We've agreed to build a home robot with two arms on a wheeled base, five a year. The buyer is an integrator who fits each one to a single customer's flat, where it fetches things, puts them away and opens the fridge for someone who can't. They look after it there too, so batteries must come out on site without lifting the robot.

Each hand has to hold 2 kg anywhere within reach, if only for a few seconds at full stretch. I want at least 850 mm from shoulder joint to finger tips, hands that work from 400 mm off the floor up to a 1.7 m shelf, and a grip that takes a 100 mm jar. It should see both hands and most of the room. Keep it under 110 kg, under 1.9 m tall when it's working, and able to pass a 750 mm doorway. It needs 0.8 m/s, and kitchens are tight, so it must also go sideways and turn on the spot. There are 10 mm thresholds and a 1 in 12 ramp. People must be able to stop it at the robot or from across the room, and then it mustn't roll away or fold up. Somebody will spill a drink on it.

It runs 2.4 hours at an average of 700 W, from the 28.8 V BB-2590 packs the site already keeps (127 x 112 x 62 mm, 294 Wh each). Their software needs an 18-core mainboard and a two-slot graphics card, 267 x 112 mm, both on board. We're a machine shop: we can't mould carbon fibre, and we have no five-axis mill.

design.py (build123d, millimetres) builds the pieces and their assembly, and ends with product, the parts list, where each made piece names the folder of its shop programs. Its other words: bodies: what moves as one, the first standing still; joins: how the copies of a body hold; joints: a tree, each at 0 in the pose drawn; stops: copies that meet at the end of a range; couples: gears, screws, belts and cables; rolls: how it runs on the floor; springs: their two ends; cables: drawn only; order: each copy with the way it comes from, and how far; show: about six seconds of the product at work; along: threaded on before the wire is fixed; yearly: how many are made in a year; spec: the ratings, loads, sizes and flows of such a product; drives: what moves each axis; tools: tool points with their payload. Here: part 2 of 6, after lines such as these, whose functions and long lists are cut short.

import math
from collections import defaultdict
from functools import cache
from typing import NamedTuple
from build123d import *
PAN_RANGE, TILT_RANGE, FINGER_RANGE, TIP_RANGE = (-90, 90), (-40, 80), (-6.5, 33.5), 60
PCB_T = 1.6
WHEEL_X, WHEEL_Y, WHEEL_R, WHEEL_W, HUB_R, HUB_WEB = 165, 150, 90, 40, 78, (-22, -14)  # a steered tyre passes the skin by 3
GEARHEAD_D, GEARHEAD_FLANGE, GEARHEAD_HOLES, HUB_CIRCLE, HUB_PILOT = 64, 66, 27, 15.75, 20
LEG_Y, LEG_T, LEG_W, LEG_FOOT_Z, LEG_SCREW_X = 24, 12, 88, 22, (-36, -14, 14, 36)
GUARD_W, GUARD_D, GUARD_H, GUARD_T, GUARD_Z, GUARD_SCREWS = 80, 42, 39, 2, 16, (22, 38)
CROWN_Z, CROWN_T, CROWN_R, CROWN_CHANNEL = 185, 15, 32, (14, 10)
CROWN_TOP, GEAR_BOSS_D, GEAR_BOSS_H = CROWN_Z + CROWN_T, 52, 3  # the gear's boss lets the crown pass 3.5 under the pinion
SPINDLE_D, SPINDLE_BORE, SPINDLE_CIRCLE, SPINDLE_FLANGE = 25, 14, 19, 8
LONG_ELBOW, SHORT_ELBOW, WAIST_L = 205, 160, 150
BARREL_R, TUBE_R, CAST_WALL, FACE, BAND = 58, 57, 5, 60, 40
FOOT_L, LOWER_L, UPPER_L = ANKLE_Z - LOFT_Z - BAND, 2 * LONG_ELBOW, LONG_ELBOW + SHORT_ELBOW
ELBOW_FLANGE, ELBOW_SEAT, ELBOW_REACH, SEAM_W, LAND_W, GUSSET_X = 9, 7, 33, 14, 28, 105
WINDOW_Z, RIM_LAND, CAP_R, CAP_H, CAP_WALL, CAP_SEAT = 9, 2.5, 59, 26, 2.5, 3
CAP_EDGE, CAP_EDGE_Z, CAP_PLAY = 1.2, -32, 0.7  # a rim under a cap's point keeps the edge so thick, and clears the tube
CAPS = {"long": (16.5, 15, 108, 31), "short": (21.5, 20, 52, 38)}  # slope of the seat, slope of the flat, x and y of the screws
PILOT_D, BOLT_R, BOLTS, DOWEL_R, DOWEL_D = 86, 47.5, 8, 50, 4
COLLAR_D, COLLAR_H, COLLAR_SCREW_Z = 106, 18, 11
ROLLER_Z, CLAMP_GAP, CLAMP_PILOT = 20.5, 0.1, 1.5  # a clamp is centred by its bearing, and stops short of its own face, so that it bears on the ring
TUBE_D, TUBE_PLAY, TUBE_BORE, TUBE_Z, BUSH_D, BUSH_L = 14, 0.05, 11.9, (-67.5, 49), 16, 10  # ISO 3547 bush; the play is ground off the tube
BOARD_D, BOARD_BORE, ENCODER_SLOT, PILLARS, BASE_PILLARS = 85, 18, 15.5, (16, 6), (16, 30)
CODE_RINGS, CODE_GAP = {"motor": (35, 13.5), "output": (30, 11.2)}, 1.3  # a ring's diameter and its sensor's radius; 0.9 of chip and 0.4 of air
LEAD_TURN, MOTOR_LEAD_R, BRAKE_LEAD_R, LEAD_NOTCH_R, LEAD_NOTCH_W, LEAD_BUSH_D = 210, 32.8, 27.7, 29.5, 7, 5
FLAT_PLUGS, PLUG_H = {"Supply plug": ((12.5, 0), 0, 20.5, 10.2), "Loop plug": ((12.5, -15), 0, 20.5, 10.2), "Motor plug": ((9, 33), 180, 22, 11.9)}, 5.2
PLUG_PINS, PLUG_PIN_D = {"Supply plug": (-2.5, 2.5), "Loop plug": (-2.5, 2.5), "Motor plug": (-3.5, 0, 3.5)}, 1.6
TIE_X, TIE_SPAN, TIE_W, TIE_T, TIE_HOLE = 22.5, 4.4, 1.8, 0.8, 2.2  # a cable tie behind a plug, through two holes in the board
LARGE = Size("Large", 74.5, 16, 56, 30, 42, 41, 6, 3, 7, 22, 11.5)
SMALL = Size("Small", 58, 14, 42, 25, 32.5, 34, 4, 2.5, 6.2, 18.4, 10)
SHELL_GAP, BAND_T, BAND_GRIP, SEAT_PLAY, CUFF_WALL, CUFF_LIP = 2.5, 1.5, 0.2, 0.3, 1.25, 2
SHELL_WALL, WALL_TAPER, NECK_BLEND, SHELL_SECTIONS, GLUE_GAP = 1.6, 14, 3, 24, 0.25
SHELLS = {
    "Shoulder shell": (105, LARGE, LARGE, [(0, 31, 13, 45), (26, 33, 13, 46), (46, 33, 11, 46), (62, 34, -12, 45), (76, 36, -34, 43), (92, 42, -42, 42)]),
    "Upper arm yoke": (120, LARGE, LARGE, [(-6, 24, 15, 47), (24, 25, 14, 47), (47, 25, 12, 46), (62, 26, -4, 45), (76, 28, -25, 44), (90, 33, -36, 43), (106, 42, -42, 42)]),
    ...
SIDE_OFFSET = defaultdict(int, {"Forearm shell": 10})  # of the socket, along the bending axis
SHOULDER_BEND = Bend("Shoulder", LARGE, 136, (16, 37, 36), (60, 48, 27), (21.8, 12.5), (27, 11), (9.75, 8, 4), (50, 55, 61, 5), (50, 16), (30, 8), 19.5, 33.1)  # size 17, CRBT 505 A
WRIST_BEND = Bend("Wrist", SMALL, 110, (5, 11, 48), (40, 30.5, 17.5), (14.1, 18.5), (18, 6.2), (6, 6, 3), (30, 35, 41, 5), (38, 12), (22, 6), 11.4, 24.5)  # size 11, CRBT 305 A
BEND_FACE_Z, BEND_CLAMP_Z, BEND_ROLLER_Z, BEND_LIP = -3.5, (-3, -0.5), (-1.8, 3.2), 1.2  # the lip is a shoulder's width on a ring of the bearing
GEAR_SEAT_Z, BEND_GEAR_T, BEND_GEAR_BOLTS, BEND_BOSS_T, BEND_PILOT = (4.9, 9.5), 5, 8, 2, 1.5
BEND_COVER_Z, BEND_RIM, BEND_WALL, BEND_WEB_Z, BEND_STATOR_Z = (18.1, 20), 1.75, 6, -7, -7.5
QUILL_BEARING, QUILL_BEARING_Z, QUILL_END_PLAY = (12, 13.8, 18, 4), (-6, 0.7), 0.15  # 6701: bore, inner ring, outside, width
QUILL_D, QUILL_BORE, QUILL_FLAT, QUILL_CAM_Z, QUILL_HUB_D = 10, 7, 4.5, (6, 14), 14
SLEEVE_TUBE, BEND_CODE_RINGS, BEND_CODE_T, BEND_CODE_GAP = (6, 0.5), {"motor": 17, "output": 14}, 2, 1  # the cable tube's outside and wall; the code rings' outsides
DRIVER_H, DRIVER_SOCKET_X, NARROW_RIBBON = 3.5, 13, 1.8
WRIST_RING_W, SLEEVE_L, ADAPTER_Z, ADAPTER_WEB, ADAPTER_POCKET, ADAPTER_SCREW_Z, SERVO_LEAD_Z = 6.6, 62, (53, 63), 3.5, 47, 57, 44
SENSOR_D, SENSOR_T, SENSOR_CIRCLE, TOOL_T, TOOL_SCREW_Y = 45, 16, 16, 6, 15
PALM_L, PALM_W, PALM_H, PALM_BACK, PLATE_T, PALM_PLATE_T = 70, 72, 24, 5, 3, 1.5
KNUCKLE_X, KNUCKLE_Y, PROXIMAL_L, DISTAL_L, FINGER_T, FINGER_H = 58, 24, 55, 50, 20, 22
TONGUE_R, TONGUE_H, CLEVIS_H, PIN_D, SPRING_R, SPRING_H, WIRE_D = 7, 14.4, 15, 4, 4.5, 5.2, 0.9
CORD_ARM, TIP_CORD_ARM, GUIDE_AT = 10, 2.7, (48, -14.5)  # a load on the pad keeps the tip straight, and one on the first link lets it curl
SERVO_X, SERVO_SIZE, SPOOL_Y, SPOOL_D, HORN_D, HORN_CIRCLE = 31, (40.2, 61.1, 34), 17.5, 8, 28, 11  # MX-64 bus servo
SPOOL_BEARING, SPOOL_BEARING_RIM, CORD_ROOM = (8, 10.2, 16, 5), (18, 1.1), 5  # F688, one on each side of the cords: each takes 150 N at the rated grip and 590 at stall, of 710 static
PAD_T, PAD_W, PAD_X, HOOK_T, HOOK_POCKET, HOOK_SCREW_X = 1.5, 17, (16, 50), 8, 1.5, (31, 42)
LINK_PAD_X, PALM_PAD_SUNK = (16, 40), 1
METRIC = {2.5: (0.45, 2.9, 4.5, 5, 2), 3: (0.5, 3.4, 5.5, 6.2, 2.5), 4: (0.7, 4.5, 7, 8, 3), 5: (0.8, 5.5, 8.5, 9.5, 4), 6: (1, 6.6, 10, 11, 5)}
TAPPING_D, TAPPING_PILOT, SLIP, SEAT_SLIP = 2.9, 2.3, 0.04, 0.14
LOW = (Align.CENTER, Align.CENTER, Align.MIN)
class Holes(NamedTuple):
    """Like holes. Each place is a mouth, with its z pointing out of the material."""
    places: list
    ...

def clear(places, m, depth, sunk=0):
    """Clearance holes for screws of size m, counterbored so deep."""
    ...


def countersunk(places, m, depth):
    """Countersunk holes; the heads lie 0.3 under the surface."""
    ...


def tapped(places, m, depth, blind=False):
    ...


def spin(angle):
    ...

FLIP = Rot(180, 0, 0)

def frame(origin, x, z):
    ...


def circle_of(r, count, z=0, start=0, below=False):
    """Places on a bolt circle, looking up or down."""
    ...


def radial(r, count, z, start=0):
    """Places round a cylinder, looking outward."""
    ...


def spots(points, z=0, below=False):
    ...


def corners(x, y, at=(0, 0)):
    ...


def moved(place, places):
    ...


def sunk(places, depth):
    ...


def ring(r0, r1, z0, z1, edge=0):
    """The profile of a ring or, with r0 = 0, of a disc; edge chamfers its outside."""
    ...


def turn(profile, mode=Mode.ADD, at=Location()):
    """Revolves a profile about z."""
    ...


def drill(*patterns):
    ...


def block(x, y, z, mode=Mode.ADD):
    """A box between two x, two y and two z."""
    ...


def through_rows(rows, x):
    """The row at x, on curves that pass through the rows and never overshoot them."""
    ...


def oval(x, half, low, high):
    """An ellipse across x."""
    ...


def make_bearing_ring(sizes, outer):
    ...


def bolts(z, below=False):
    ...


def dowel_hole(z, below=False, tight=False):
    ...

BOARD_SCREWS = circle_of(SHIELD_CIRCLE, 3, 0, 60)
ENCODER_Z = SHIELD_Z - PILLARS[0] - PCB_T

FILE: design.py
def make_output_encoder_ring():
    r, bore, z = CODE_RINGS["output"][0] / 2, TUBE_D / 2 + 0.03, ENCODER_Z - CODE_GAP
    with BuildPart() as encoder:
        turn([(bore, TUBE_Z[0]), (8.5, TUBE_Z[0]), (8.5, z - 2), (r, z - 2), (r, z), (bore, z, 0.3)])
    return encoder.part


def round_board(bore, slot_turn, slot_r, slot_w):
    """The leads of motor and brake pass through a slot that runs from slot_r out to the rim."""
    with BuildPart() as board:
        with BuildSketch():
            Circle(BOARD_D / 2)
            if bore:
                Circle(bore / 2, mode=Mode.SUBTRACT)
            with Locations(spin(slot_turn) * Pos(slot_r + BOARD_D / 2, 0)):
                SlotCenterToCenter(BOARD_D, slot_w, mode=Mode.SUBTRACT)
        extrude(amount=PCB_T)
        drill(Holes(sunk(BOARD_SCREWS, -PCB_T), 3.2, PCB_T))
    return board.part


def make_encoder_board():
    """Lies between the code rings; its slot takes the cable tube too."""
    return round_board(0, LEAD_TURN, 0, ENCODER_SLOT)


def flat_plug(name):
    at, angle, *_ = FLAT_PLUGS[name]
    return Pos(*at) * spin(angle)


TIE_HOLES = Holes([flat_plug(name) * Pos(TIE_X, s * TIE_SPAN / 2, PCB_T) for name in ("Supply plug", "Loop plug") for s in (1, -1)], TIE_HOLE, PCB_T)


def make_servo_drive():
    with BuildPart() as board:
        add(round_board(BOARD_BORE, -LEAD_TURN, LEAD_NOTCH_R, LEAD_NOTCH_W))
        drill(Holes([flat_plug(name) * Pos(0, y, PCB_T) for name, pins in PLUG_PINS.items() for y in pins], PLUG_PIN_D + 0.3, PCB_T), TIE_HOLES)
    return board.part


def make_flat_plug(name):
    """A socket with its plug in it, lying on the board; the leads leave along x."""
    *_, length, width = FLAT_PLUGS[name]
    with BuildPart() as plug:
        block((-1.5, length), (-width / 2, width / 2), (0, PLUG_H))
        chamfer(plug.edges().filter_by(Axis.X).group_by(Axis.Y)[0], 1.2)  # its key
        for y in PLUG_PINS[name]:
            turn(ring(0, PLUG_PIN_D / 2, -PCB_T - 1, 0), at=Pos(0, y))
    return plug.part


def make_cable_tie():
    """Holds a feed to the board, so that the joint's twist stays off the plug."""
    height = PCB_T + (PLUG_H + FEED_D) / 2
    with BuildPart() as tie:
        with BuildSketch(Plane.YZ):
            with Locations((0, height / 2 - PCB_T)):
                RectangleRounded(TIE_SPAN + TIE_T, height + 2 * TIE_T, 1.3)
                RectangleRounded(TIE_SPAN - TIE_T, height, 0.5, mode=Mode.SUBTRACT)
        extrude(amount=TIE_W / 2, both=True)
        block((-1.5, 1.5), (-1.5, 1.5), (height - PCB_T + 0.4, height - PCB_T + 2.8))
    return tie.part


YAW_COLLAR = [(PILOT_D / 2, 0, 0.5), ((COLLAR_D - SEAT_SLIP) / 2, 0, 0.3), ((COLLAR_D - SEAT_SLIP) / 2, COLLAR_H, 0.8), (PILOT_D / 2, COLLAR_H, 0.3)]
YAW_COLLAR_HOLES = [clear(bolts(COLLAR_H), 5, COLLAR_H), dowel_hole(0, True)._replace(depth=5.2), tapped(radial(COLLAR_D / 2, BOLTS, COLLAR_SCREW_Z), 5, (COLLAR_D - PILOT_D) / 2 + 0.2)]


def make_yaw_collar():
    with BuildPart() as collar:
        turn(YAW_COLLAR)
        drill(*YAW_COLLAR_HOLES)
    return collar.part


LINKS = {"Foot": (FOOT_L, "long", None), "Lower link": (LOWER_L, "long", "long"), "Upper link": (UPPER_L, "long", "short"), "Waist": (WAIST_L, "short", None)}
ALONG = Rot(0, 90, 0)


def elbows(link):
    """Each elbow of a link: its kind and its frame, whose x points into the tube."""
    length, first, second = LINKS[link]
    return [(first, Location())] + ([(second, Pos(length, 0, 0) * spin(180))] if second else [])


def mouth(link):
    """The open end of the foot or the waist; z points into the tube."""
    return Pos(LINKS[link][0], 0, 0) * Rot(0, -90, 0)


def window(kind, rise=0, flat=False):
    """The sloping plane on which a cap sits, or its flat; z points out of the link."""
    return Pos(-BARREL_R, 0, WINDOW_Z - rise) * Rot(0, CAPS[kind][flat], 0) * FLIP


def beyond(plane):
    return Solid.make_box(260, 160, 100, Plane(plane * Pos(-20, -80, 0)))


def cap_screws(kind):
    slope, _, x, y = CAPS[kind]
    return moved(window(kind), spots([((x + BARREL_R) / math.cos(math.radians(slope)), s * y) for s in (1, -1)]))


def barrel(r, top, corner=0):
    """A barrel along z with a ball end about the origin."""
    with BuildPart() as body:
        with BuildSketch(Plane.XZ) as section:
            with BuildLine():
                RadiusArc((0, -r), (r, 0), -r)
                Polyline((r, 0), (r, top), (0, top), (0, -r))
            make_face()
            if corner:
                fillet(section.vertices().group_by(Axis.Y)[-1].sort_by(Axis.X)[-1], corner)
        revolve(axis=Axis.Z)
    return body.part.rotate(Axis.Z, 180)


def gusset(inset, top):
    """The web that runs the barrel out onto the tube."""
    with BuildPart() as web:
        with BuildSketch(Plane.XY.offset(10)):
            Polygon((30, inset * 1.2 - 46), (GUSSET_X - inset * 1.9, 0), (30, 46 - inset * 1.2), align=None)
        extrude(amount=top - 10)
        with BuildSketch(Plane.YZ):  # its top falls away from the parting
            Polygon((-50, 0), (50, 0), (50, top - 1.3), (0, top), (-50, top - 1.3), align=None)
        extrude(amount=GUSSET_X, mode=Mode.INTERSECT)
    return web.part


def blunted_rim(kind):
    """Squares off the inner edge of a window, which would run out to nothing."""
    r, slope = TUBE_R - CAST_WALL - 0.3, math.radians(CAPS[kind][0])
    with BuildPart() as mouth_of_window:
        with BuildSketch(Plane(window(kind, -RIM_LAND))):
            with Locations(((WINDOW_Z + RIM_LAND) / math.sin(slope), 0)):
                Ellipse(r / math.sin(slope), r)
            with Locations((BARREL_R + 30, 0)):
                Rectangle(200, 2 * BARREL_R, align=(Align.MIN, Align.CENTER), mode=Mode.INTERSECT)
        extrude(amount=RIM_LAND + 2)
    return mouth_of_window.part


@cache
def link_skin(link):
    length, _, second = LINKS[link]
    a, b = (LONG_ELBOW - SEAM_W / 2, LONG_ELBOW + SEAM_W / 2) if second else (length - LAND_W, length)
    end = [(TUBE_R, b + 1), (TUBE_R, length)] if second else []
    with BuildPart() as skin:
        turn([(0, 0), (TUBE_R, 0), (TUBE_R, a - 1), (BARREL_R, a), (BARREL_R, b), *end, (0, length)], at=ALONG)
        for _, place in elbows(link):
            add([place * barrel(BARREL_R, FACE), place * gusset(0, TUBE_R + 1.5)])
    return skin.part


@cache
def link_room(link):
    with BuildPart() as room:
        turn(ring(0, TUBE_R - CAST_WALL, 0, LINKS[link][0]), at=ALONG)
        for kind, place in elbows(link):
            add([place * barrel(BARREL_R - CAST_WALL, FACE - ELBOW_FLANGE, 3), place * gusset(CAST_WALL, FACE - ELBOW_FLANGE - 3.5), place * blunted_rim(kind)])
            for screw, y in zip(cap_screws(kind), (-5, -45)):
                add(Solid.make_box(11, 50, 60, Plane(place * screw * Pos(-5.5, y, -13))), mode=Mode.SUBTRACT)
    return room.part


def elbow_holes(place):
    return [clear(moved(place, bolts(-ELBOW_REACH, True)), 5, ELBOW_REACH + FACE, ELBOW_REACH + FACE - ELBOW_SEAT), dowel_hole(FACE)._replace(places=moved(place, circle_of(DOWEL_R, 1, FACE)), depth=5.2)]


def cap_holes(link):
    return tapped([place * screw for kind, place in elbows(link) for screw in cap_screws(kind)], 3, 8, True)


def mouth_holes(link):
    return countersunk(moved(mouth(link), radial(BARREL_R, BOLTS, COLLAR_SCREW_Z)), 5, BARREL_R - COLLAR_D / 2 + 0.3)


MOUTH_DEPTH = COLLAR_H + 7


def make_link(link):
    with BuildPart() as casting:
        add(link_skin(link))
        add(link_room(link), mode=Mode.SUBTRACT)
        for kind, place in elbows(link):
            add(place * beyond(window(kind)), mode=Mode.SUBTRACT)
            turn([(0, FACE - 20), (PILOT_D / 2, FACE - 20), (PILOT_D / 2, FACE - 0.6), (PILOT_D / 2 + 0.6, FACE), (0, FACE)], Mode.SUBTRACT, place)
            drill(*elbow_holes(place))
        drill(cap_holes(link))
        if not LINKS[link][2]:
            turn([(0, 0), (COLLAR_D / 2 + 0.6, 0), (COLLAR_D / 2, 0.6), (COLLAR_D / 2, MOUTH_DEPTH), (0, MOUTH_DEPTH)], Mode.SUBTRACT, mouth(link))
            drill(mouth_holes(link))
    return casting.part


def make_foot():
    return make_link("Foot")


def make_lower_link():
    return make_link("Lower link")


def make_upper_link():
    return make_link("Upper link")


def make_waist():
    return make_link("Waist")


def make_cap(kind):
    """A slice of the elbow between two sloping planes."""
    capsule = lambda r: ALONG * barrel(r, 220)
    seat, screws = window(kind), cap_screws(kind)
    with BuildPart() as room:
        add(capsule(CAP_R - CAP_WALL))
        split(bisect_by=Plane(window(kind, CAP_WALL)))
        split(bisect_by=Plane(window(kind, CAP_H - CAP_WALL, True)), keep=Keep.BOTTOM)
    with BuildPart() as opening:
        add(capsule(TUBE_R - CAST_WALL - 3))
        split(bisect_by=Plane(window(kind, CAP_WALL + 1)), keep=Keep.BOTTOM)
        extrude(opening.faces().filter_by(Plane(seat))[0], -12, mode=Mode.REPLACE)
    with BuildPart() as hollow:
        add([room.part, opening.part])
        for screw, y in zip(screws, (-5, -45)):
            add(Solid.make_box(11, 50, 45, Plane(screw * Pos(-5.5, y, -5))), mode=Mode.SUBTRACT)
    with BuildPart() as lip:
        add(capsule(BARREL_R - CAST_WALL - 0.9))
        split(bisect_by=Plane(window(kind, -3)))
        split(bisect_by=Plane(window(kind, 1)), keep=Keep.BOTTOM)
        block((-28, 220), (-60, 60), (-60, 60), Mode.SUBTRACT)
    with BuildPart() as rim:
        add(capsule(CAP_R))
        split(bisect_by=Plane(seat))
        extrude(rim.faces().filter_by(Plane(seat))[0], CAP_EDGE, mode=Mode.REPLACE)
        block((-CAP_R - 5, 220), (-60, 60), (CAP_EDGE_Z, 60), Mode.SUBTRACT)
        add(capsule(TUBE_R + CAP_PLAY), mode=Mode.SUBTRACT)
    with BuildPart() as cap:
        add(capsule(CAP_R))
        split(bisect_by=Plane(window(kind, CAP_H, True)), keep=Keep.BOTTOM)
        fillet(cap.faces().filter_by(Plane(window(kind, CAP_H, True))).edges(), 4)
        split(bisect_by=Plane(seat))
        add([lip.part, rim.part])
        add(hollow.part, mode=Mode.SUBTRACT)
        drill(clear(sunk(screws, -25), 3, 25, 25 - CAP_SEAT))
    return cap.part


def make_long_cap():
    return make_cap("long")


def make_short_cap():
    return make_cap("short")


def shell_screws(size, r=None):
    """The radial screws on one side of a joint; z points away from the joint."""
    return radial(r or size.r, size.screws, size.screw_z, 180 / size.screws)


def shell_holes(size, place=Location()):
    return countersunk(moved(place, shell_screws(size)), size.screw, size.r - size.seat / 2 + 0.3)


def actuator_holes(size):
    return tapped(shell_screws(size, size.seat / 2), size.screw, 8)


def make_actuator_half(size, output):
    """The case or the output of a sealed actuator with motor, strain-wave gear, bearing, encoder, torque sensor, driver and slip ring."""
    r, hub = size.seat / 2, size.seat / 2 - 12
    inner = [(0, -8), (hub - 0.05, -8), (hub - 0.05, 0.05)] if output else [(0, 8.1), (hub, 8.1), (hub, 0.05)]
    with BuildPart() as half:
        turn([*inner, (r, 0.05, 0.3), (r, size.seat_l, 0.6), (size.step / 2, size.seat_l), (size.step / 2, size.half_l, 1.5), (0, size.half_l)])
        block((-2, 2), (-7, 7), (size.half_l - 1.5, size.half_l), Mode.SUBTRACT)  # keyed socket of the flat cable
        drill(actuator_holes(size))
    return half.part


def socket_of(shell):
    """The joint at a shell's roll end; z points into the shell."""
    return Pos(SHELLS[shell][0], 0, SIDE_OFFSET[shell]) * Rot(0, -90, 0)


def cuff_seat(size):
    """The radius of a shell's mouth, into which a cuff is glued."""
    return size.seat / 2 + CUFF_WALL + GLUE_GAP


def neck_loft(shell, inside):
    """The flowing body from the cup to the socket, or the room in it; the wall thickens toward the cuff."""
    length, cup, socket, rows = SHELLS[shell]
    x0, x1, mouth_wall = rows[0][0], length - SHELL_GAP, socket.r - cuff_seat(socket) + 0.4
    wall, sections = SHELL_WALL * inside, []
    half, low, high = rows[0][1:]
    for angle in (78, 64, 48, 32, 16):
        f, middle = math.cos(math.radians(angle)), (low + high) / 2
        sections.append(oval(x0 - (half - wall) * math.sin(math.radians(angle)), (half - wall) * f, middle - ((high - low) / 2 - wall) * f, middle + ((high - low) / 2 - wall) * f))
    for x in (x0 + (x1 - x0) * k / SHELL_SECTIONS for k in range(SHELL_SECTIONS + 1)):
        slopes = [(b - a) / 4 for a, b in zip(through_rows(rows, max(x - 2, x0)), through_rows(rows, x + 2))]
        near = min(max(1 - (length - socket.seat_l - CUFF_LIP - x) / WALL_TAPER, 0), 1)
        wall = (SHELL_WALL + (mouth_wall - SHELL_WALL) * near) * inside
        sections.append(oval(x, *(v + way * wall * math.hypot(1, slope) for v, way, slope in zip(through_rows(rows, x), (-1, 1, -1), slopes))))
    return Solid.make_loft(sections)


def dome(r, z0, top, round_r):
    with BuildPart() as body:
        turn(ring(0, r, z0, top))
        fillet(body.edges().sort_by(Axis.Z)[-1], round_r)
    return body.part.rotate(Axis.Z, 180)


def seat(size):
    r = size.seat / 2 + SEAT_PLAY / 2
    turn([(0, 0), (r + 0.4, 0), (r + 0.4, SHELL_GAP), (r, SHELL_GAP + 0.4), (r, size.seat_l), (0, size.seat_l)], Mode.SUBTRACT)


def cuff_profile(size):
    """The metal end of a shell: the actuator's seat and shoulder, a collar for its screws, and a spigot that is glued into the shell."""
    r, spigot, lip, end = size.seat / 2 + 0.03, size.seat / 2 + CUFF_WALL, size.seat / 2 - 1.5, size.seat_l + CUFF_LIP
    return [(r, SHELL_GAP, 0.5), (size.r, SHELL_GAP, 0.3), (size.r, size.cuff_z), (spigot, size.cuff_z), (spigot, end, 0.4), (lip, end), (lip, size.seat_l), (r, size.seat_l)]


def make_cuff(size):
    with BuildPart() as cuff:
        turn(cuff_profile(size))
        drill(shell_holes(size))
    return cuff.part


def make_large_cuff():
    return make_cuff(LARGE)


def make_small_cuff():
    return make_cuff(SMALL)


def shell_mouths(shell):
    """The size and the joint of a shell's cup and of its socket."""
    return (SHELLS[shell][1], Location()), (SHELLS[shell][2], socket_of(shell))


@cache
def shell_skin(shell):
    cup = SHELLS[shell][1]
    with BuildPart() as skin:
        add(dome(cup.r, SHELL_GAP, cup.dome, cup.dome - cup.seat_l))
        add(neck_loft(shell, False))
        neck_face = skin.faces().filter_by(GeomType.BSPLINE).sort_by(SortBy.AREA)[-1]
        fillet([edge for edge in neck_face.edges() if edge.bounding_box().max.X < cup.r + 1], NECK_BLEND)
        for size, place in shell_mouths(shell):
            turn(ring(0, size.r + BAND_T + 0.5, 0, size.cuff_z), Mode.SUBTRACT, place * spin(90))
    return skin.part


@cache
def shell_room(shell):
    """It runs out through both mouths, as far as the joints."""
    _, cup, socket, _ = SHELLS[shell]
    with BuildPart() as room:
        add(dome(cuff_seat(cup), 0, cup.dome - SHELL_WALL, cup.dome - cup.seat_l - cup.r + cuff_seat(cup)))
        add(neck_loft(shell, True))
        turn([(0, 0), (cuff_seat(socket), 0), (cuff_seat(socket), socket.seat_l + CUFF_LIP + 3.3, 3), (0, socket.seat_l + CUFF_LIP + 3.3)], at=socket_of(shell))
    return room.part


def make_shell(shell):
    """A cup on one side of a bending joint, whose axis is z, and a neck that sweeps over to the roll joint on x."""
    with BuildPart() as link:
        add(shell_skin(shell))
        add(shell_room(shell), mode=Mode.SUBTRACT)
    return link.part


def make_shoulder_shell():
    return make_shell("Shoulder shell")


def make_upper_arm_yoke():
    return make_shell("Upper arm yoke")


def make_upper_arm_shell():
    return make_shell("Upper arm shell")


def make_forearm_shell():
    return make_shell("Forearm shell")


def make_wrist_shell():
    return make_shell("Wrist shell")


def make_band(size):
    """A split ring over the screws, whose ends hook together. It is stretched onto the cuff below z = 0, and its rib drops into the joint's gap."""
    r, half, rib = size.r, size.band_w / 2, SHELL_GAP - 0.3
    with BuildPart() as band:
        turn([(r - BAND_GRIP, -half), (r + BAND_T - BAND_GRIP, -half, 0.3), (r + BAND_T, -half + 1), (r + BAND_T, half, 0.4), (r + 0.3, half), (r + 0.3, rib), (r - 0.6, rib), (r - 0.6, -SHELL_GAP), (r - BAND_GRIP, -SHELL_GAP)])
        with BuildSketch(Plane.YZ.offset(r - 3)):  # the split runs round a T
            Rectangle(0.3, size.band_w)
            for play, mode in ((0.3, Mode.ADD), (0, Mode.SUBTRACT)):
                with Locations((1.85, 0)):
                    Rectangle(4, 5 + 2 * play, mode=mode)
                with Locations((5, 0)):
                    Rectangle(3 + 2 * play, 10 + 2 * play, mode=mode)
        extrude(amount=6, mode=Mode.SUBTRACT)
    return band.part


def make_large_band():
    return make_band(LARGE)


def make_small_band():
    return make_band(SMALL)


# ---- Bend drives
def motor_end(b):
    return DRIVER_H - b.size.half_l


def boss_z(b):
    return GEAR_SEAT_Z[1] + b.cup[1]


def cover_top(b):
    return boss_z(b) + 1.5 * b.boss_screws[2]


def nose_screws(b, z):
    return circle_of(b.nose_circle, b.size.screws + 2, z)


def gear_screws(b, z):
    return circle_of(b.gear[2], BEND_GEAR_BOLTS, z, 180 / BEND_GEAR_BOLTS)


def rim_screws(b, z, below=False):
    return circle_of(b.rim_circle, 2 * b.size.screws, z, 90 / b.size.screws, below)


def boss_screws(b, z, below=False):
    return circle_of(*b.boss_screws[:2], z, 0, below)


def driver_screws(b, z):
    return circle_of((b.stator[0] + BEND_WALL) / 2, 3, z, 60, True)


QUILL_SEAT_R, QUILL_SHOULDER_R, QUILL_JOURNAL_R = QUILL_BEARING[2] / 2 + 0.01, QUILL_BEARING[2] / 2 - 1, QUILL_BEARING[0] / 2 + 0.005  # H7 and k5
GEAR_FLOOR_Z = GEAR_SEAT_Z[1] - BEND_PILOT


def bend_housing(b):
    """Holds the stator and the rotor's bearings, and carries the crossed-roller bearing on its nose. Gives its profile and holes."""
    r, bore, nose, end = b.size.seat / 2, b.stator[0] / 2, b.roller[0] / 2, motor_end(b)
    low, high = BEND_ROLLER_Z
    profile = [(bore + 0.02, end, 0.5), (bore + BEND_WALL, end, 0.5), (bore + BEND_WALL, -b.size.seat_l), (r, -b.size.seat_l, 0.5), (r, BEND_FACE_Z, 0.3), (nose + BEND_LIP, BEND_FACE_Z), (nose + BEND_LIP, low),
               (nose - 0.005, low), (nose - 0.005, high, 0.3), (QUILL_SEAT_R, high, 0.3), (QUILL_SEAT_R, QUILL_BEARING_Z[0]), (QUILL_SHOULDER_R, QUILL_BEARING_Z[0]), (QUILL_SHOULDER_R, BEND_WEB_Z),
               (bore - 2, BEND_WEB_Z), (bore - 2, BEND_STATOR_Z), (bore + 0.02, BEND_STATOR_Z)]
    return profile, [tapped(nose_screws(b, high), b.size.screw, 6.5, True), tapped(driver_screws(b, end), 2.5, 5.5, True), tapped(moved(FLIP, shell_screws(b.size, r)), b.size.screw, 6.5, True)]


def bend_gear_seat(b):
    """Centred by the rotor's front bearing, it shuts the crossed-roller bearing in on the nose, and carries the ring gear."""
    (z0, z1), foot, lip, spigot = GEAR_SEAT_Z, BEND_ROLLER_Z[1], b.roller[0] / 2 + BEND_LIP, b.gear[1] / 2 + 0.01
    pocket = QUILL_BEARING_Z[1] + QUILL_BEARING[3] + QUILL_END_PLAY
    profile = [(QUILL_SEAT_R, foot, 0.3), (lip, foot), (lip, z0), (b.gear[0] / 2, z0, 0.2), (b.gear[0] / 2, z1, 0.2), (spigot, z1, 0.3), (spigot, GEAR_FLOOR_Z),
               (QUILL_SHOULDER_R, GEAR_FLOOR_Z), (QUILL_SHOULDER_R, pocket), (QUILL_SEAT_R, pocket)]
    return profile, [countersunk(nose_screws(b, GEAR_FLOOR_Z), b.size.screw, GEAR_FLOOR_Z - foot), tapped(gear_screws(b, z1), b.size.screw, z1 - foot)]


def bend_output_ring(b):
    """Holds the crossed-roller bearing's outer ring, and is the next link's seat."""
    r, bore, z0, z1, high = b.size.seat / 2, b.roller[2] / 2, BEND_CLAMP_Z[1] + CLAMP_GAP, b.size.seat_l, BEND_ROLLER_Z[1]
    pilot, floor = r - BEND_RIM + 0.02, z1 - BEND_PILOT
    profile = [(bore + 0.01, z0, 0.3), (r, z0, 0.3), (r, z1, 0.4), (pilot, z1, 0.3), (pilot, floor), (bore, floor), (bore, high + BEND_LIP), (bore - BEND_LIP, high + BEND_LIP), (bore - BEND_LIP, high), (bore + 0.01, high)]
    return profile, [tapped(rim_screws(b, floor), 2.5, floor - z0), tapped(shell_screws(b.size, r), b.size.screw, r - bore + 0.2)]


def bend_clamp(b):
    """Draws the crossed-roller bearing against the output ring's shoulder."""
    r, bore, (z0, z1) = b.size.seat / 2 - 0.3, b.roller[2] / 2, BEND_CLAMP_Z
    profile = [(bore - BEND_LIP, z0, 0.2), (r, z0, 0.2), (r, z1, 0.2), (bore + 0.03, z1, 0.3), (bore + 0.03, BEND_ROLLER_Z[0]), (bore - BEND_LIP, BEND_ROLLER_Z[0])]
    return profile, [countersunk(rim_screws(b, z0, True), 2.5, z1 - z0)]

def bend_cover(b):
    """Takes the torque from the flexspline to the output ring, and closes the gear's room."""
    r, bore, z0, (ceiling, z1), seat_z, top = b.size.seat / 2 - BEND_RIM, b.roller[2] / 2, b.size.seat_l - BEND_PILOT, BEND_COVER_Z, boss_z(b), cover_top(b)
    room, boss, tube = b.cup[0] + 1, b.boss[0] / 2, SLEEVE_TUBE[0] / 2 + 0.05
    profile = [(bore, z0, 0.2), (r, z0, 0.3), (r, z1, 0.2), (room + 2, z1), (room + 2, seat_z + 1.5, 0.5), (boss + 1, seat_z + 1.5), (boss + 1, top, 0.4), (tube, top), (tube, seat_z),
               (boss + 0.02, seat_z), (boss + 0.02, seat_z - 0.8, 0.2), (room, seat_z - 0.8), (room, ceiling), (bore, ceiling)]
    return profile, [clear(rim_screws(b, z1), 2.5, z1 - z0), tapped(boss_screws(b, top), b.boss_screws[2], top - seat_z)]


def bend_shaft(b):
    """The rotor's hollow shaft; its collar stands between the two bearings."""
    r, journal, collar, end = QUILL_D / 2 - 0.02, QUILL_JOURNAL_R, QUILL_BEARING[1] / 2 - 0.2, motor_end(b) + BEND_CODE_GAP
    z0, z1 = QUILL_BEARING_Z[0] + QUILL_BEARING[3], QUILL_BEARING_Z[1]
    return [(QUILL_BORE / 2, end), (r, end, 0.3), (r, BEND_STATOR_Z), (journal, BEND_STATOR_Z, 0.3), (journal, z0), (collar, z0), (collar, z1), (journal, z1),
            (journal, QUILL_CAM_Z[0], 0.3), (r, QUILL_CAM_Z[0]), (r, QUILL_CAM_Z[1], 0.3), (QUILL_BORE / 2, QUILL_CAM_Z[1])]


def bend_tube_z(b):
    return motor_end(b) - PCB_T - BEND_CODE_GAP - BEND_CODE_T, cover_top(b)


def make_turned(profile, holes):
    with BuildPart() as piece:
        turn(profile)
        drill(*holes)
    return piece.part


def make_bend_shaft(b):
    with BuildPart() as shaft:
        turn(bend_shaft(b))
        block((-QUILL_D, QUILL_D), (QUILL_FLAT, QUILL_D), QUILL_CAM_Z, Mode.SUBTRACT)  # drives the wave generator
    return shaft.part


def make_bend_tube(b):
    """Keeps the flat cable off the rotor, and brings the output's angle back to the driver."""
    d, wall = SLEEVE_TUBE
    with BuildPart() as tube:
        turn(ring(d / 2 - wall, d / 2, *bend_tube_z(b)))
    return tube.part


def make_shoulder_drive_housing():
    return make_turned(*bend_housing(SHOULDER_BEND))


def make_shoulder_gear_seat():
    return make_turned(*bend_gear_seat(SHOULDER_BEND))


def make_shoulder_output_ring():
    return make_turned(*bend_output_ring(SHOULDER_BEND))


def make_shoulder_bearing_clamp():
    return make_turned(*bend_clamp(SHOULDER_BEND))


def make_shoulder_output_flange():
    return make_turned(*bend_cover(SHOULDER_BEND))


def make_shoulder_rotor_shaft():
    return make_bend_shaft(SHOULDER_BEND)


def make_shoulder_cable_tube():
    return make_bend_tube(SHOULDER_BEND)


def make_wrist_drive_housing():
    return make_turned(*bend_housing(WRIST_BEND))


def make_wrist_gear_seat():
    return make_turned(*bend_gear_seat(WRIST_BEND))


def make_wrist_output_ring():
    return make_turned(*bend_output_ring(WRIST_BEND))


def make_wrist_bearing_clamp():
    return make_turned(*bend_clamp(WRIST_BEND))


def make_wrist_output_flange():
    return make_turned(*bend_cover(WRIST_BEND))


def make_wrist_rotor_shaft():
    return make_bend_shaft(WRIST_BEND)


def make_wrist_cable_tube():
    return make_bend_tube(WRIST_BEND)


def make_bend_ring_gear(b):
    (d, spigot, _), bore, z = b.gear, b.cup[0] + 0.1, GEAR_SEAT_Z[1]
    with BuildPart() as gear:
        turn([(bore, GEAR_FLOOR_Z + 0.2), (spigot / 2, GEAR_FLOOR_Z + 0.2, 0.2), (spigot / 2, z), (d / 2, z, 0.3), (d / 2, z + BEND_GEAR_T, 0.2), (bore, z + BEND_GEAR_T)])
        drill(clear(gear_screws(b, z + BEND_GEAR_T), b.size.screw, BEND_GEAR_T))
    return gear.part


def make_bend_flexspline(b):
    r, (boss, bore), z0, z1 = b.cup[0], (d / 2 for d in b.boss), GEAR_SEAT_Z[1], boss_z(b)
    with BuildPart() as cup:
        turn([(r - 0.5, z0), (r, z0), (r, z1 - 1.5, 1), (boss, z1 - 1.5), (boss, z1, 0.2), (bore, z1), (bore, z1 - BEND_BOSS_T), (r - 0.5, z1 - BEND_BOSS_T, 0.8)])
        drill(clear(boss_screws(b, z1), b.boss_screws[2], BEND_BOSS_T))
    return cup.part


def make_bend_wave_generator(b):
    """The elliptical cam in its thin bearing, on a hub with a flat in its bore."""
    z0, z1 = QUILL_CAM_Z[0], GEAR_SEAT_Z[1]
    with BuildPart() as cam:
        with BuildSketch(Plane.XY.offset(z1)):
            Ellipse(b.cup[0] - 0.55, b.cup[0] - 0.9)
        extrude(amount=BEND_GEAR_T)
        turn(ring(0, QUILL_HUB_D / 2, z0, z1))
        with BuildSketch(Plane.XY.offset(z0)):
            Circle(QUILL_D / 2)
            with Locations((0, QUILL_FLAT + SLIP / 2)):
                Rectangle(QUILL_D, QUILL_D, align=(Align.CENTER, Align.MIN), mode=Mode.SUBTRACT)
        extrude(amount=z1 + BEND_GEAR_T - z0, mode=Mode.SUBTRACT)
    return cam.part


def magnet_z(b):
    return [BEND_STATOR_Z - (b.stator[1] + s * b.magnets[1]) / 2 for s in (1, -1)]


def make_bend_stator(b):
    """Laminations between potted end windings."""
    r, bore, z0, z1, (low, high) = b.stator[0] / 2, b.magnets[0] / 2 + 0.4, BEND_STATOR_Z - b.stator[1], BEND_STATOR_Z, magnet_z(b)
    with BuildPart() as stator:
        turn([(bore + 1, z0, 0.5), (r, z0, 0.3), (r, z1, 0.3), (bore + 1, z1, 0.5), (bore + 1, high), (bore, high), (bore, low), (bore + 1, low)])
    return stator.part


def make_bend_magnet_rotor(b):
    r, hub, (low, high), end = b.magnets[0] / 2, QUILL_HUB_D / 2, magnet_z(b), motor_end(b) + BEND_CODE_GAP + BEND_CODE_T
    with BuildPart() as rotor:
        turn([(QUILL_D / 2, end), (hub, end), (hub, low), (r, low, 0.3), (r, high, 0.3), (hub, high), (hub, BEND_STATOR_Z), (QUILL_D / 2, BEND_STATOR_Z, 0.2)])
    return rotor.part


def make_bend_code_ring(kind):
    with BuildPart() as encoder:
        turn(ring(QUILL_D / 2 if kind == "motor" else SLEEVE_TUBE[0] / 2 + 0.05, BEND_CODE_RINGS[kind] / 2, 0, BEND_CODE_T, 0.2))
    return encoder.part


def make_bend_driver(b):
    """Closes the motor's room and reads a code ring on each face. One keyed socket takes the flat cable from the chest, and the other passes it on."""
    z = motor_end(b) - PCB_T
    with BuildPart() as driver:
        turn(ring(SLEEVE_TUBE[0] / 2 + 1, b.stator[0] / 2 + BEND_WALL, z, z + PCB_T))
        for x in (DRIVER_SOCKET_X, -DRIVER_SOCKET_X):
            block((x - 2, x + 2), (-7, 7), (-b.size.half_l, z))
        drill(clear(driver_screws(b, z), 2.5, PCB_T))
    return driver.part


# ---- Wrist stack, along z from the last joint
TRIM_R, TRIM_Z = SMALL.r + 1, WRIST_RING_W / 2  # the bright ring laps over the cuff and, with play, over the sleeve
WRIST_RING = [(SMALL.r + 0.05, -TRIM_Z), (TRIM_R, -TRIM_Z, 0.3), (TRIM_R, TRIM_Z, 0.2), (SMALL.r + 0.3, TRIM_Z), (SMALL.r + 0.3, SHELL_GAP - 0.3), (SMALL.seat / 2 + 1, SHELL_GAP - 0.3, 0.3),
              (SMALL.seat / 2 + 1, -0.5), (SMALL.seat / 2 + 0.1, -0.5), (SMALL.seat / 2 + 0.1, -SHELL_GAP, 0.3), (SMALL.r + 0.05, -SHELL_GAP)]


def make_wrist_ring():
    with BuildPart() as trim:
        turn(WRIST_RING)
    return trim.part


SLEEVE_SCREWS, SLEEVE_CLOCK = radial(SMALL.r, 4, ADAPTER_SCREW_Z), spin(180 / SMALL.screws)  # both rows of screws lie in line with the gripper's sides


def make_wrist_sleeve():
    r = SMALL.seat / 2 + 0.05
    with BuildPart() as sleeve:
        turn([(r - 2, SHELL_GAP), (SMALL.r, SHELL_GAP, 0.4), (SMALL.r, SLEEVE_L, 0.8), (r, SLEEVE_L, 0.4), (r, ADAPTER_Z[0]), (r - 2, ADAPTER_Z[0])])
        turn(ring(0, SMALL.r - 3, SMALL.seat_l + 2, ADAPTER_Z[0] - 2, 2), Mode.SUBTRACT)
        seat(SMALL)
        drill(shell_holes(SMALL, SLEEVE_CLOCK), countersunk(SLEEVE_SCREWS, SMALL.screw, 4), Holes(radial(SMALL.r, 1, SERVO_LEAD_Z), 5, 7))
    return sleeve.part


SENSOR_Z, TOOL_Z = ADAPTER_Z[1], ADAPTER_Z[1] + SENSOR_T
PALM_Z = TOOL_Z + TOOL_T
ADAPTER_R = SMALL.seat / 2 - 0.1  # room for a sintered sleeve
ADAPTER_FLOOR = SENSOR_Z - ADAPTER_WEB
SENSOR_ADAPTER = [(4, ADAPTER_FLOOR, 0.5), (ADAPTER_POCKET / 2, ADAPTER_FLOOR), (ADAPTER_POCKET / 2, ADAPTER_Z[0], 0.5), (ADAPTER_R, ADAPTER_Z[0], 0.6), (ADAPTER_R, SENSOR_Z, 0.8), (4, SENSOR_Z, 0.5)]
SENSOR_TURN = 45
SENSOR_SCREWS = circle_of(SENSOR_CIRCLE, 3, ADAPTER_FLOOR, SENSOR_TURN, True)
INTERFACE_SCREWS = circle_of(SENSOR_CIRCLE + 2, 2, ADAPTER_FLOOR, SENSOR_TURN + 90, True)
SENSOR_ADAPTER_HOLES = [countersunk(SENSOR_SCREWS, 3, ADAPTER_WEB), tapped(INTERFACE_SCREWS, 3, ADAPTER_WEB), tapped(radial(ADAPTER_R, 4, ADAPTER_SCREW_Z), SMALL.screw, ADAPTER_R - ADAPTER_POCKET / 2 + 0.2)]


def make_sensor_adapter():
    with BuildPart() as adapter:
        turn(SENSOR_ADAPTER)
        drill(*SENSOR_ADAPTER_HOLES)
    return adapter.part


INTERFACE_T = 5


def make_wrist_interface():
    """Reads the force sensor and passes the RS-485 lines on to the servo"""
    with BuildPart() as board:
        turn(ring(0, ADAPTER_POCKET / 2 - 0.5, ADAPTER_FLOOR - INTERFACE_T, ADAPTER_FLOOR, 0.5))
        drill(clear(sunk(INTERFACE_SCREWS, -INTERFACE_T), 3, INTERFACE_T))
    return board.part


SENSOR_HOLES = [tapped(circle_of(SENSOR_CIRCLE, 3, SENSOR_Z, SENSOR_TURN, True), 3, 6), tapped(circle_of(SENSOR_CIRCLE, 3, TOOL_Z), 3, 6)]


def make_force_sensor():
    r = SENSOR_D / 2
    with BuildPart() as sensor:
        turn([(0, SENSOR_Z), (r, SENSOR_Z, 0.4), (r, TOOL_Z - 4.6), (r - 0.8, TOOL_Z - 4.6), (r - 0.8, TOOL_Z - 4), (r, TOOL_Z - 4), (r, TOOL_Z, 0.4), (0, TOOL_Z)])
        drill(*SENSOR_HOLES)
    return sensor.part


TOOL_ADAPTER = [(5, TOOL_Z, 0.3), (SENSOR_D / 2 + 1.5, TOOL_Z, 0.4), (SENSOR_D / 2 + 1.5, PALM_Z, 0.4), (5, PALM_Z, 0.5)]
TOOL_SCREWS, TOOL_SUNK = circle_of(SENSOR_CIRCLE, 3, PALM_Z), 3.2
PALM_SCREWS = circle_of(TOOL_SCREW_Y, 2, PALM_Z, 90)
TOOL_ADAPTER_HOLES = [clear(TOOL_SCREWS, 3, TOOL_T, TOOL_SUNK), tapped(PALM_SCREWS, 4, TOOL_T)]


def make_tool_adapter():
    with BuildPart() as adapter:
        turn(TOOL_ADAPTER)
        drill(*TOOL_ADAPTER_HOLES)
    return adapter.part


# ---- Gripper: x points to the finger tips, z to the servo
PALM = frame((0, 0, PALM_Z), (0, 0, 1), (1, 0, 0))
KNUCKLES = [Pos(KNUCKLE_X, KNUCKLE_Y), Pos(KNUCKLE_X, -KNUCKLE_Y) * FLIP]
PALM_BOLTS = [(x, s * y) for x, y in ((6, 30.5), (41, 32.5)) for s in (1, -1)]
SERVO_SCREWS = corners(17.3, 11, (SERVO_X, SPOOL_Y - 15))  # in the MX-64's side flanges
SPOOL_AT = (SERVO_X, SPOOL_Y)
LEG_HOLE_D, LEG_L = 1.4, 1.5
SPOOL_BEARING_Z = CORD_ROOM / 2 + SPOOL_BEARING[3]
SPOOL_WEB_Z = SPOOL_BEARING_Z - SPOOL_BEARING_RIM[1]
SPOOL_SEATS = Holes(spots([SPOOL_AT], SPOOL_WEB_Z), SPOOL_BEARING[2] + 0.03, 2 * SPOOL_WEB_Z, "reamed")  # both in one pass; the bearings are bonded in


def palm_outline():
    with BuildSketch() as outline:
        Rectangle(PALM_L, PALM_W, align=(Align.MIN, Align.CENTER))
        fillet(outline.vertices().group_by(Axis.X)[-1], PALM_L - KNUCKLE_X)
        fillet(outline.vertices().group_by(Axis.X)[0], 4)
    return outline.sketch


def pivot(place, half_h):
    """A pin's hole through a clevis, and the groove in one cheek along which the spring's leg slides in."""
    drill(Holes([place * Pos(0, 0, half_h)], PIN_D + 0.1, 2 * half_h))
    add(place * Solid.make_box(20, LEG_HOLE_D, LEG_L + 1, Plane((-SPRING_R - LEG_HOLE_D / 2, -LEG_HOLE_D / 2, CLEVIS_H / 2 - 1))), mode=Mode.SUBTRACT)


def make_palm():
    half, cheeks_x = PALM_H / 2, KNUCKLE_X - 14
    with BuildPart() as palm:
        extrude(palm_outline(), half, both=True)
        with BuildSketch():
            with Locations((PALM_BACK, 0)):
                RectangleRounded(cheeks_x - PALM_BACK, 58, 7, align=(Align.MIN, Align.CENTER))
            with Locations(SPOOL_AT):
                Circle(SPOOL_FLANGE_D / 2 + 0.5)
        extrude(amount=half, both=True, mode=Mode.SUBTRACT)
        block((cheeks_x, PALM_L), (-PALM_W, PALM_W), (-CLEVIS_H / 2, CLEVIS_H / 2), Mode.SUBTRACT)
        block((cheeks_x - 7, cheeks_x), (-26.5, 26.5), (-CLEVIS_H / 2, CLEVIS_H / 2), Mode.SUBTRACT)
        for z in ((CORD_ROOM / 2, SPOOL_WEB_Z), (-SPOOL_WEB_Z, -CORD_ROOM / 2)):  # two webs carry the spool's bearings
            block((SERVO_X - 11, cheeks_x), (-PALM_W / 2, PALM_W / 2), z)
        block((PALM_L - 6, PALM_L), (-PAD_W / 2 - 1.5, PAD_W / 2 + 1.5), (-half, half))  # a bridge between the fingers, with a bed for its pad
        block((PALM_L - PALM_PAD_SUNK, PALM_L), (-PAD_W / 2 - 0.2, PAD_W / 2 + 0.2), (-half, half), Mode.SUBTRACT)
        for x, y in SERVO_SCREWS:
            block((x - 8, x + 2.8), (y - 2.8, y + 2.8), (half - 3, half), Mode.SUBTRACT)
        turn(ring(0, 4.85, -3, 1, 0.5), at=ALONG)  # pilot in the tool adapter
        drill(clear(spots(PALM_BOLTS, half), 3, PALM_H), clear([Pos(PALM_BACK, s * TOOL_SCREW_Y, 0) * ALONG for s in (1, -1)], 4, PALM_BACK))
        drill(Holes(spots([GUIDE_AT], half), PIN_D + 0.1, PALM_H), SPOOL_SEATS)
        for place in KNUCKLES:
            pivot(place, half)
    return palm.part


SERVO_PLATE_HOLES = [tapped(spots(PALM_BOLTS, PLATE_T), 3, PLATE_T), clear(spots(SERVO_SCREWS, PLATE_T), 2.5, PLATE_T)]


def make_servo_plate():
    with BuildPart() as plate:
        extrude(palm_outline(), PLATE_T)
        drill(Holes(spots([SPOOL_AT], PLATE_T), HORN_D + 0.8, PLATE_T), *SERVO_PLATE_HOLES)
    return plate.part


def make_palm_plate():
    with BuildPart() as plate:
        extrude(palm_outline(), PALM_PLATE_T)
        drill(clear(spots(PALM_BOLTS, PALM_PLATE_T), 3, PALM_PLATE_T))
    return plate.part


SERVO_HOLES = tapped(spots(SERVO_SCREWS, 0, True), 2.5, 7)
HORN_T, SPOOL_FLANGE_D, SPOOL_FLOAT = 4.5, 29, 0.3
HORN_HOLES = tapped(circle_of(HORN_CIRCLE, 4, -HORN_T, 45, True), 2.5, HORN_T - 0.1)


def make_servo_case():
    length, width, height = SERVO_SIZE
    with BuildPart() as case:
        with Locations((SERVO_X, 0)):
            Box(length - 5, width - 4, height, align=LOW)
        fillet(case.edges().filter_by(Axis.Z), 3)
        for z, flange in ((0, SERVO_HOLES.depth), (height, -5)):
            with BuildSketch(Plane.XY.offset(z)):
                with Locations((SERVO_X, 0)):
                    RectangleRounded(length, width, 5)
            extrude(amount=flange)
        for s in (1, -1):  # a sunk panel at each end
            block((SERVO_X - 7, SERVO_X + 7), sorted((s * (width / 2 - 3), s * width / 2)), (9, height - 8), Mode.SUBTRACT)
        turn(ring(0, 9, height, height + 1.5, 0.5), at=Pos(*SPOOL_AT))
        drill(SERVO_HOLES, Holes(spots([SPOOL_AT], 0, True), 10, 8))
    return case.part


def make_servo_horn():
    with BuildPart() as horn:
        turn([(0, -HORN_T), (HORN_D / 2, -HORN_T), (HORN_D / 2, -0.1), (4.95, -0.1), (4.95, 7.9), (0, 7.9)])
        drill(HORN_HOLES)
    return horn.part


SPOOL_FLANGE_Z, SPOOL_R = (SPOOL_BEARING_Z + 0.4, PALM_H / 2 + PLATE_T - HORN_T - SPOOL_FLOAT), SPOOL_D / 2 - 0.01
SPOOL = [(0, -SPOOL_BEARING_Z - 1), (SPOOL_R, -SPOOL_BEARING_Z - 1, 0.5), (SPOOL_R, SPOOL_BEARING_Z), (5, SPOOL_BEARING_Z), (5, SPOOL_FLANGE_Z[0]),
         (SPOOL_FLANGE_D / 2, SPOOL_FLANGE_Z[0], 0.2), (SPOOL_FLANGE_D / 2, SPOOL_FLANGE_Z[1], 0.2), (0, SPOOL_FLANGE_Z[1])]
SPOOL_HOLES = [Holes(circle_of(HORN_CIRCLE, 4, SPOOL_FLANGE_Z[1], 45), METRIC[2.5][2] + SPOOL_FLOAT, SPOOL_FLANGE_Z[1] - SPOOL_FLANGE_Z[0]), Holes(radial(SPOOL_D / 2, 1, 0, 90), 2.5, SPOOL_D)]


def make_spool():
    """Both cords are knotted through its cross hole. The heads of four screws in the horn drive its flange with play, so that the servo takes no side load"""
    with BuildPart() as spool:
        turn(SPOOL)
        drill(*SPOOL_HOLES)
    return spool.part


def make_spool_bearing_outer():
    (d, t), (*_, outside, width) = SPOOL_BEARING_RIM, SPOOL_BEARING
    with BuildPart() as race:
        add(make_bearing_ring(SPOOL_BEARING, True))
        turn(ring(outside / 2 - 1, d / 2, width - t, width))
    return race.part


def tongue(length):
    """The root of a finger link, with its pin hole and its spring's pocket. y points away from the other finger."""
    half = TONGUE_H / 2
    with BuildSketch() as root:
        Circle(TONGUE_R)
        Rectangle(length, 2 * TONGUE_R, align=(Align.MIN, Align.CENTER))
    extrude(root.sketch, half, both=True)
    pocket = (2 * SPRING_R + 1.8, SPRING_H)
    drill(Holes([Pos(0, 0, half)], PIN_D + 0.25, TONGUE_H, bore=pocket), Holes(spots([(SPRING_R, 0)], half), LEG_HOLE_D, TONGUE_H))


PROXIMAL_SHOULDER = 15
CORD_WAY = [(PROXIMAL_SHOULDER, -TONGUE_R - 0.9, 0), (PROXIMAL_L - TONGUE_R - 1, -TIP_CORD_ARM, 0)]


def make_proximal_link():
    half, side, shoulder = FINGER_H / 2, FINGER_T / 2, PROXIMAL_SHOULDER
    with BuildPart() as link:
        with BuildSketch() as outline:
            Polygon((shoulder, -side), (PROXIMAL_L - 14, -side), (PROXIMAL_L - 10, -TONGUE_R), (PROXIMAL_L + 5, -TONGUE_R), (PROXIMAL_L + 6, side), (shoulder, side), align=None)
            fillet(outline.vertices().group_by(Axis.X)[-2], 5)
        extrude(amount=half, both=True)
        block((PROXIMAL_L - TONGUE_R - 1, PROXIMAL_L + 10), (-side, TONGUE_R), (-CLEVIS_H / 2, CLEVIS_H / 2), Mode.SUBTRACT)
        turn(ring(0, CORD_ARM - 0.5, -TONGUE_H / 2, TONGUE_H / 2))  # the cord's drum
        tongue(shoulder + 1)
        run = Vector(*CORD_WAY[1]) - Vector(*CORD_WAY[0])
        add(Solid.make_cylinder(1, run.length + 4, Plane(Vector(*CORD_WAY[0]) - run.normalized() * 2, z_dir=run)), mode=Mode.SUBTRACT)  # the cord's tunnel
        pivot(Pos(PROXIMAL_L, 0), half)
    return link.part


DISTAL_SHOULDER, DISTAL_H, CORD_MOUTH_X, KNOT_X = 12, 20, 5, 20
HOOK_SCREWS = [Pos(x, TONGUE_R, 0) * Rot(-90, 0, 0) for x in HOOK_SCREW_X]


def make_distal_link():
    curl, side = math.radians(TIP_RANGE), FINGER_T / 2
    heel = lambda y: ((TONGUE_R - y * math.cos(curl)) / math.sin(curl), -y)  # lands on the first link's cheeks at the end of the curl
    with BuildPart() as link:
        block((DISTAL_SHOULDER, DISTAL_L), (-side, TONGUE_R), (-DISTAL_H / 2, DISTAL_H / 2))
        fillet(link.edges().filter_by(Axis.X).group_by(Axis.Y)[-1], 1.5)
        tongue(DISTAL_SHOULDER + 1)
        for y, height in ((TONGUE_R + 0.5, DISTAL_H), (TONGUE_R - 0.5, TONGUE_H)):
            with BuildSketch():
                Polygon(heel(side), (DISTAL_SHOULDER, -side), (DISTAL_SHOULDER, -y), heel(y), align=None)
            extrude(amount=height / 2, both=True)
        block((-TONGUE_R, CORD_MOUTH_X), (-side, -1.5), (-0.8, 0.8), Mode.SUBTRACT)
        drill(Holes(HOOK_SCREWS, TAPPING_PILOT, 11), Holes([Pos(CORD_MOUTH_X, -TIP_CORD_ARM, 0) * Rot(0, -90, 0)], 1.5, KNOT_X - CORD_MOUTH_X),
              Holes([Pos(KNOT_X, -side, 0) * Rot(90, 0, 0)], 4, 9))  # the cord's way and the pocket for its knot
    return link.part


def make_pad(x):
    with BuildPart() as pad:
        with BuildSketch():
            RectangleRounded(x[1] - x[0], PAD_W, 2)
        extrude(amount=PAD_T)
    return pad.part


def make_finger_pad():
    return make_pad(PAD_X)


def make_link_pad():
    return make_pad(LINK_PAD_X)


def make_hook():
    """Stands on the outside of a finger tip, for handles and knobs."""
    x0, x1, low = 23, DISTAL_L + 10, -DISTAL_H / 2 - 2
    with BuildPart() as hook:
        with BuildSketch(Plane.XZ):
            with BuildLine():
                Polyline((x1 - 20, 11), (x0, 11), (x0, low), (x1 - 14, low))
                RadiusArc((x1 - 14, low), (x1, low + 14), -14)
                Line((x1, low + 14), (x1, 30))
                RadiusArc((x1, 30), (x1 - 9, 45), -17)
                Line((x1 - 9, 45), (x1 - 11, 42))
                RadiusArc((x1 - 11, 42), (x1 - 9, 22), 30)
                RadiusArc((x1 - 9, 22), (x1 - 20, 11), 11)
            make_face()
        extrude(amount=HOOK_T / 2, both=True)
        for y in (HOOK_T / 2, HOOK_POCKET - HOOK_T / 2):  # a pocket round the screws on either face
            with BuildSketch(Plane.XZ.offset(-y)):
                with Locations((sum(HOOK_SCREW_X) / 2, 0)):
                    RectangleRounded(21, 13, 2)
            extrude(amount=HOOK_POCKET, mode=Mode.SUBTRACT)
        drill(Holes([Pos(x, HOOK_T / 2, 0) * Rot(-90, 0, 0) for x in HOOK_SCREW_X], 3.2, HOOK_T))
    return hook.part


def make_finger_spring(angle):
    """A torsion spring with axial legs, as it sits at that angle of the finger"""
    with BuildPart() as spring:
        turn(ring(SPRING_R - WIRE_D / 2, SPRING_R + WIRE_D / 2, 0, SPRING_H))
        turn(ring(0, WIRE_D / 2 - 0.03, -LEG_L, 1), at=Pos(SPRING_R, 0))
        turn(ring(0, WIRE_D / 2 - 0.03, SPRING_H - 1, SPRING_H + LEG_L), at=spin(180 - angle) * Pos(SPRING_R, 0))
    return spring.part


# ---- Wheel module: z is the steering axis and the floor lies at z = 0
AXLE = Pos(0, 0, WHEEL_R) * Rot(-90, 0, 0)
WHEEL_HUB = [(HUB_PILOT / 2 + 0.01, HUB_WEB[0], 0.5), (HUB_R + 2, HUB_WEB[0], 0.5), (HUB_R + 2, -WHEEL_W / 2), (HUB_R - 0.05, -WHEEL_W / 2), (HUB_R - 0.05, WHEEL_W / 2, 1),
             (HUB_R - 5, WHEEL_W / 2, 0.5), (HUB_R - 5, HUB_WEB[1], 3), (HUB_PILOT / 2 + 0.01, HUB_WEB[1], 0.5)]
HUB_SCREWS = circle_of(HUB_CIRCLE, 6, HUB_WEB[0], 0, True)
WHEEL_HUB_HOLES = [clear(HUB_SCREWS, 5, HUB_WEB[1] - HUB_WEB[0])]


def make_wheel_hub():
    with BuildPart() as hub:
        turn(WHEEL_HUB)
        drill(*WHEEL_HUB_HOLES)
    return hub.part


def make_tyre():
    with BuildPart() as tyre:
        turn(ring(HUB_R, WHEEL_R, -WHEEL_W / 2, WHEEL_W / 2))
        fillet(tyre.edges().filter_by(GeomType.CIRCLE).group_by(SortBy.RADIUS)[-1], 6)
    return tyre.part


LEG_FACE, WHEEL_MOTOR_R, WHEEL_MOTOR_END, WHEEL_BRAKE_R, WHEEL_BRAKE_L = LEG_Y + LEG_T, 30, 76, 18, 14
GEARHEAD_SCREWS = spots(corners(GEARHEAD_HOLES, GEARHEAD_HOLES), LEG_FACE + 5)
WHEEL_FLANGE_HOLES = tapped(circle_of(HUB_CIRCLE, 6, HUB_WEB[1], 0, True), 5, 10)


def make_wheel_motor():
    """The gearhead, which carries the wheel on its own bearings, and the flat motor and its brake behind it."""
    with BuildPart() as case:
        turn([(0, 10), (20, 10), (20, -8), (GEARHEAD_D / 2, -8, 1), (GEARHEAD_D / 2, LEG_FACE), (WHEEL_MOTOR_R, LEG_FACE), (WHEEL_MOTOR_R, WHEEL_MOTOR_END, 2), (0, WHEEL_MOTOR_END)])
        turn(ring(0, WHEEL_BRAKE_R, WHEEL_MOTOR_END - 1, WHEEL_MOTOR_END + WHEEL_BRAKE_L, 1))
        with BuildSketch(Plane.XY.offset(LEG_FACE)):
            RectangleRounded(GEARHEAD_FLANGE, GEARHEAD_FLANGE, 5)
        extrude(amount=5)
        block((-9, 9), (-WHEEL_MOTOR_R - 7, 0), (50, 62))  # keyed socket
        drill(clear(GEARHEAD_SCREWS, 5, 5))
    return case.part


def make_wheel_flange():
    with BuildPart() as flange:
        turn([(0, HUB_WEB[1] - 5), (HUB_PILOT / 2 - 0.01, HUB_WEB[1] - 5, 0.5), (HUB_PILOT / 2 - 0.01, HUB_WEB[1]), (19.95, HUB_WEB[1]), (19.95, 9.9), (0, 9.9)])
        drill(WHEEL_FLANGE_HOLES)
    return flange.part


GUARD_SUNK = 4.2
LEG_GUARD_SCREWS = spots([(s * GUARD_SCREWS[0], WHEEL_R - GUARD_SCREWS[1]) for s in (1, -1)], LEG_Y, True)
FORK_LEG_HOLES = [tapped(sunk(GEARHEAD_SCREWS, 5), 5, LEG_T), clear(LEG_GUARD_SCREWS, 4, LEG_T, GUARD_SUNK),
                  tapped([Pos(x, WHEEL_R - CROWN_Z, LEG_Y + LEG_T / 2) * Rot(90, 0, 0) for x in LEG_SCREW_X], 6, 13.5, True)]


def make_fork_leg():
    with BuildPart() as leg:
        with BuildSketch(Plane.XY.offset(LEG_Y)) as outline:
            with Locations((0, WHEEL_R - CROWN_Z)):
                Rectangle(LEG_W, CROWN_Z - LEG_FOOT_Z, align=(Align.CENTER, Align.MIN))
            fillet(outline.vertices().group_by(Axis.Y)[-1], 14)
            Circle(GEARHEAD_D / 2 + 0.02, mode=Mode.SUBTRACT)
        extrude(amount=LEG_T)
        drill(*FORK_LEG_HOLES)
    return leg.part


CROWN_EDGE, CROWN_PILOT, CROWN_SUNK = LEG_FACE + 3, 3, (6.5, 5.5)
CROWN_SCREWS = spots([(x, LEG_Y + LEG_T / 2) for x in LEG_SCREW_X], CROWN_TOP)
SPINDLE_SCREWS = circle_of(SPINDLE_CIRCLE, 4, CROWN_Z, 45, True)
FORK_CROWN_HOLES = [clear(CROWN_SCREWS, 6, CROWN_T, CROWN_SUNK[0]), clear(SPINDLE_SCREWS, 5, CROWN_T, CROWN_SUNK[1])]


def crown_channel():
    """The wheel motor's four leads lie in it side by side."""
    with BuildSketch(Plane.XY.offset(CROWN_TOP)) as slot:
        with Locations((0, CROWN_EDGE / 2)):
            SlotCenterToCenter(CROWN_EDGE + 2, CROWN_CHANNEL[0], rotation=90)
    return slot.sketch


def make_fork_crown():
    with BuildPart() as crown:
        with BuildSketch(Plane.XY.offset(CROWN_Z)) as outline:
            Polygon((-LEG_W / 2, CROWN_EDGE), (-LEG_W / 2, 10), (-18, -CROWN_R), (18, -CROWN_R), (LEG_W / 2, 10), (LEG_W / 2, CROWN_EDGE), align=None)
            fillet(outline.vertices(), 4)
        extrude(amount=CROWN_T)
        turn(ring(0, SPINDLE_D / 2 + 0.01, CROWN_TOP - CROWN_PILOT, CROWN_TOP), Mode.SUBTRACT)
        extrude(crown_channel(), -CROWN_CHANNEL[1], mode=Mode.SUBTRACT)
        drill(*FORK_CROWN_HOLES)
    return crown.part


def channel(width, height, t, length):
    """A bent U along x, standing on z = 0; the inside radius is t."""
    with BuildSketch(Plane.YZ) as section:
        RectangleRounded(width, 4 * height, 2 * t, align=(Align.CENTER, Align.MIN))
        with Locations((0, t)):
            RectangleRounded(width - 2 * t, 4 * height, t, align=(Align.CENTER, Align.MIN), mode=Mode.SUBTRACT)
        Rectangle(width, height, align=(Align.CENTER, Align.MIN), mode=Mode.INTERSECT)
    extrude(section.sketch, length / 2, both=True)


CLINCH_HOLE = 5.4
GUARD_NUTS = [Pos(s * GUARD_SCREWS[0], GUARD_T - GUARD_D / 2, GUARD_SCREWS[1] - GUARD_Z) * Rot(-90, 0, 0) for s in (1, -1)]
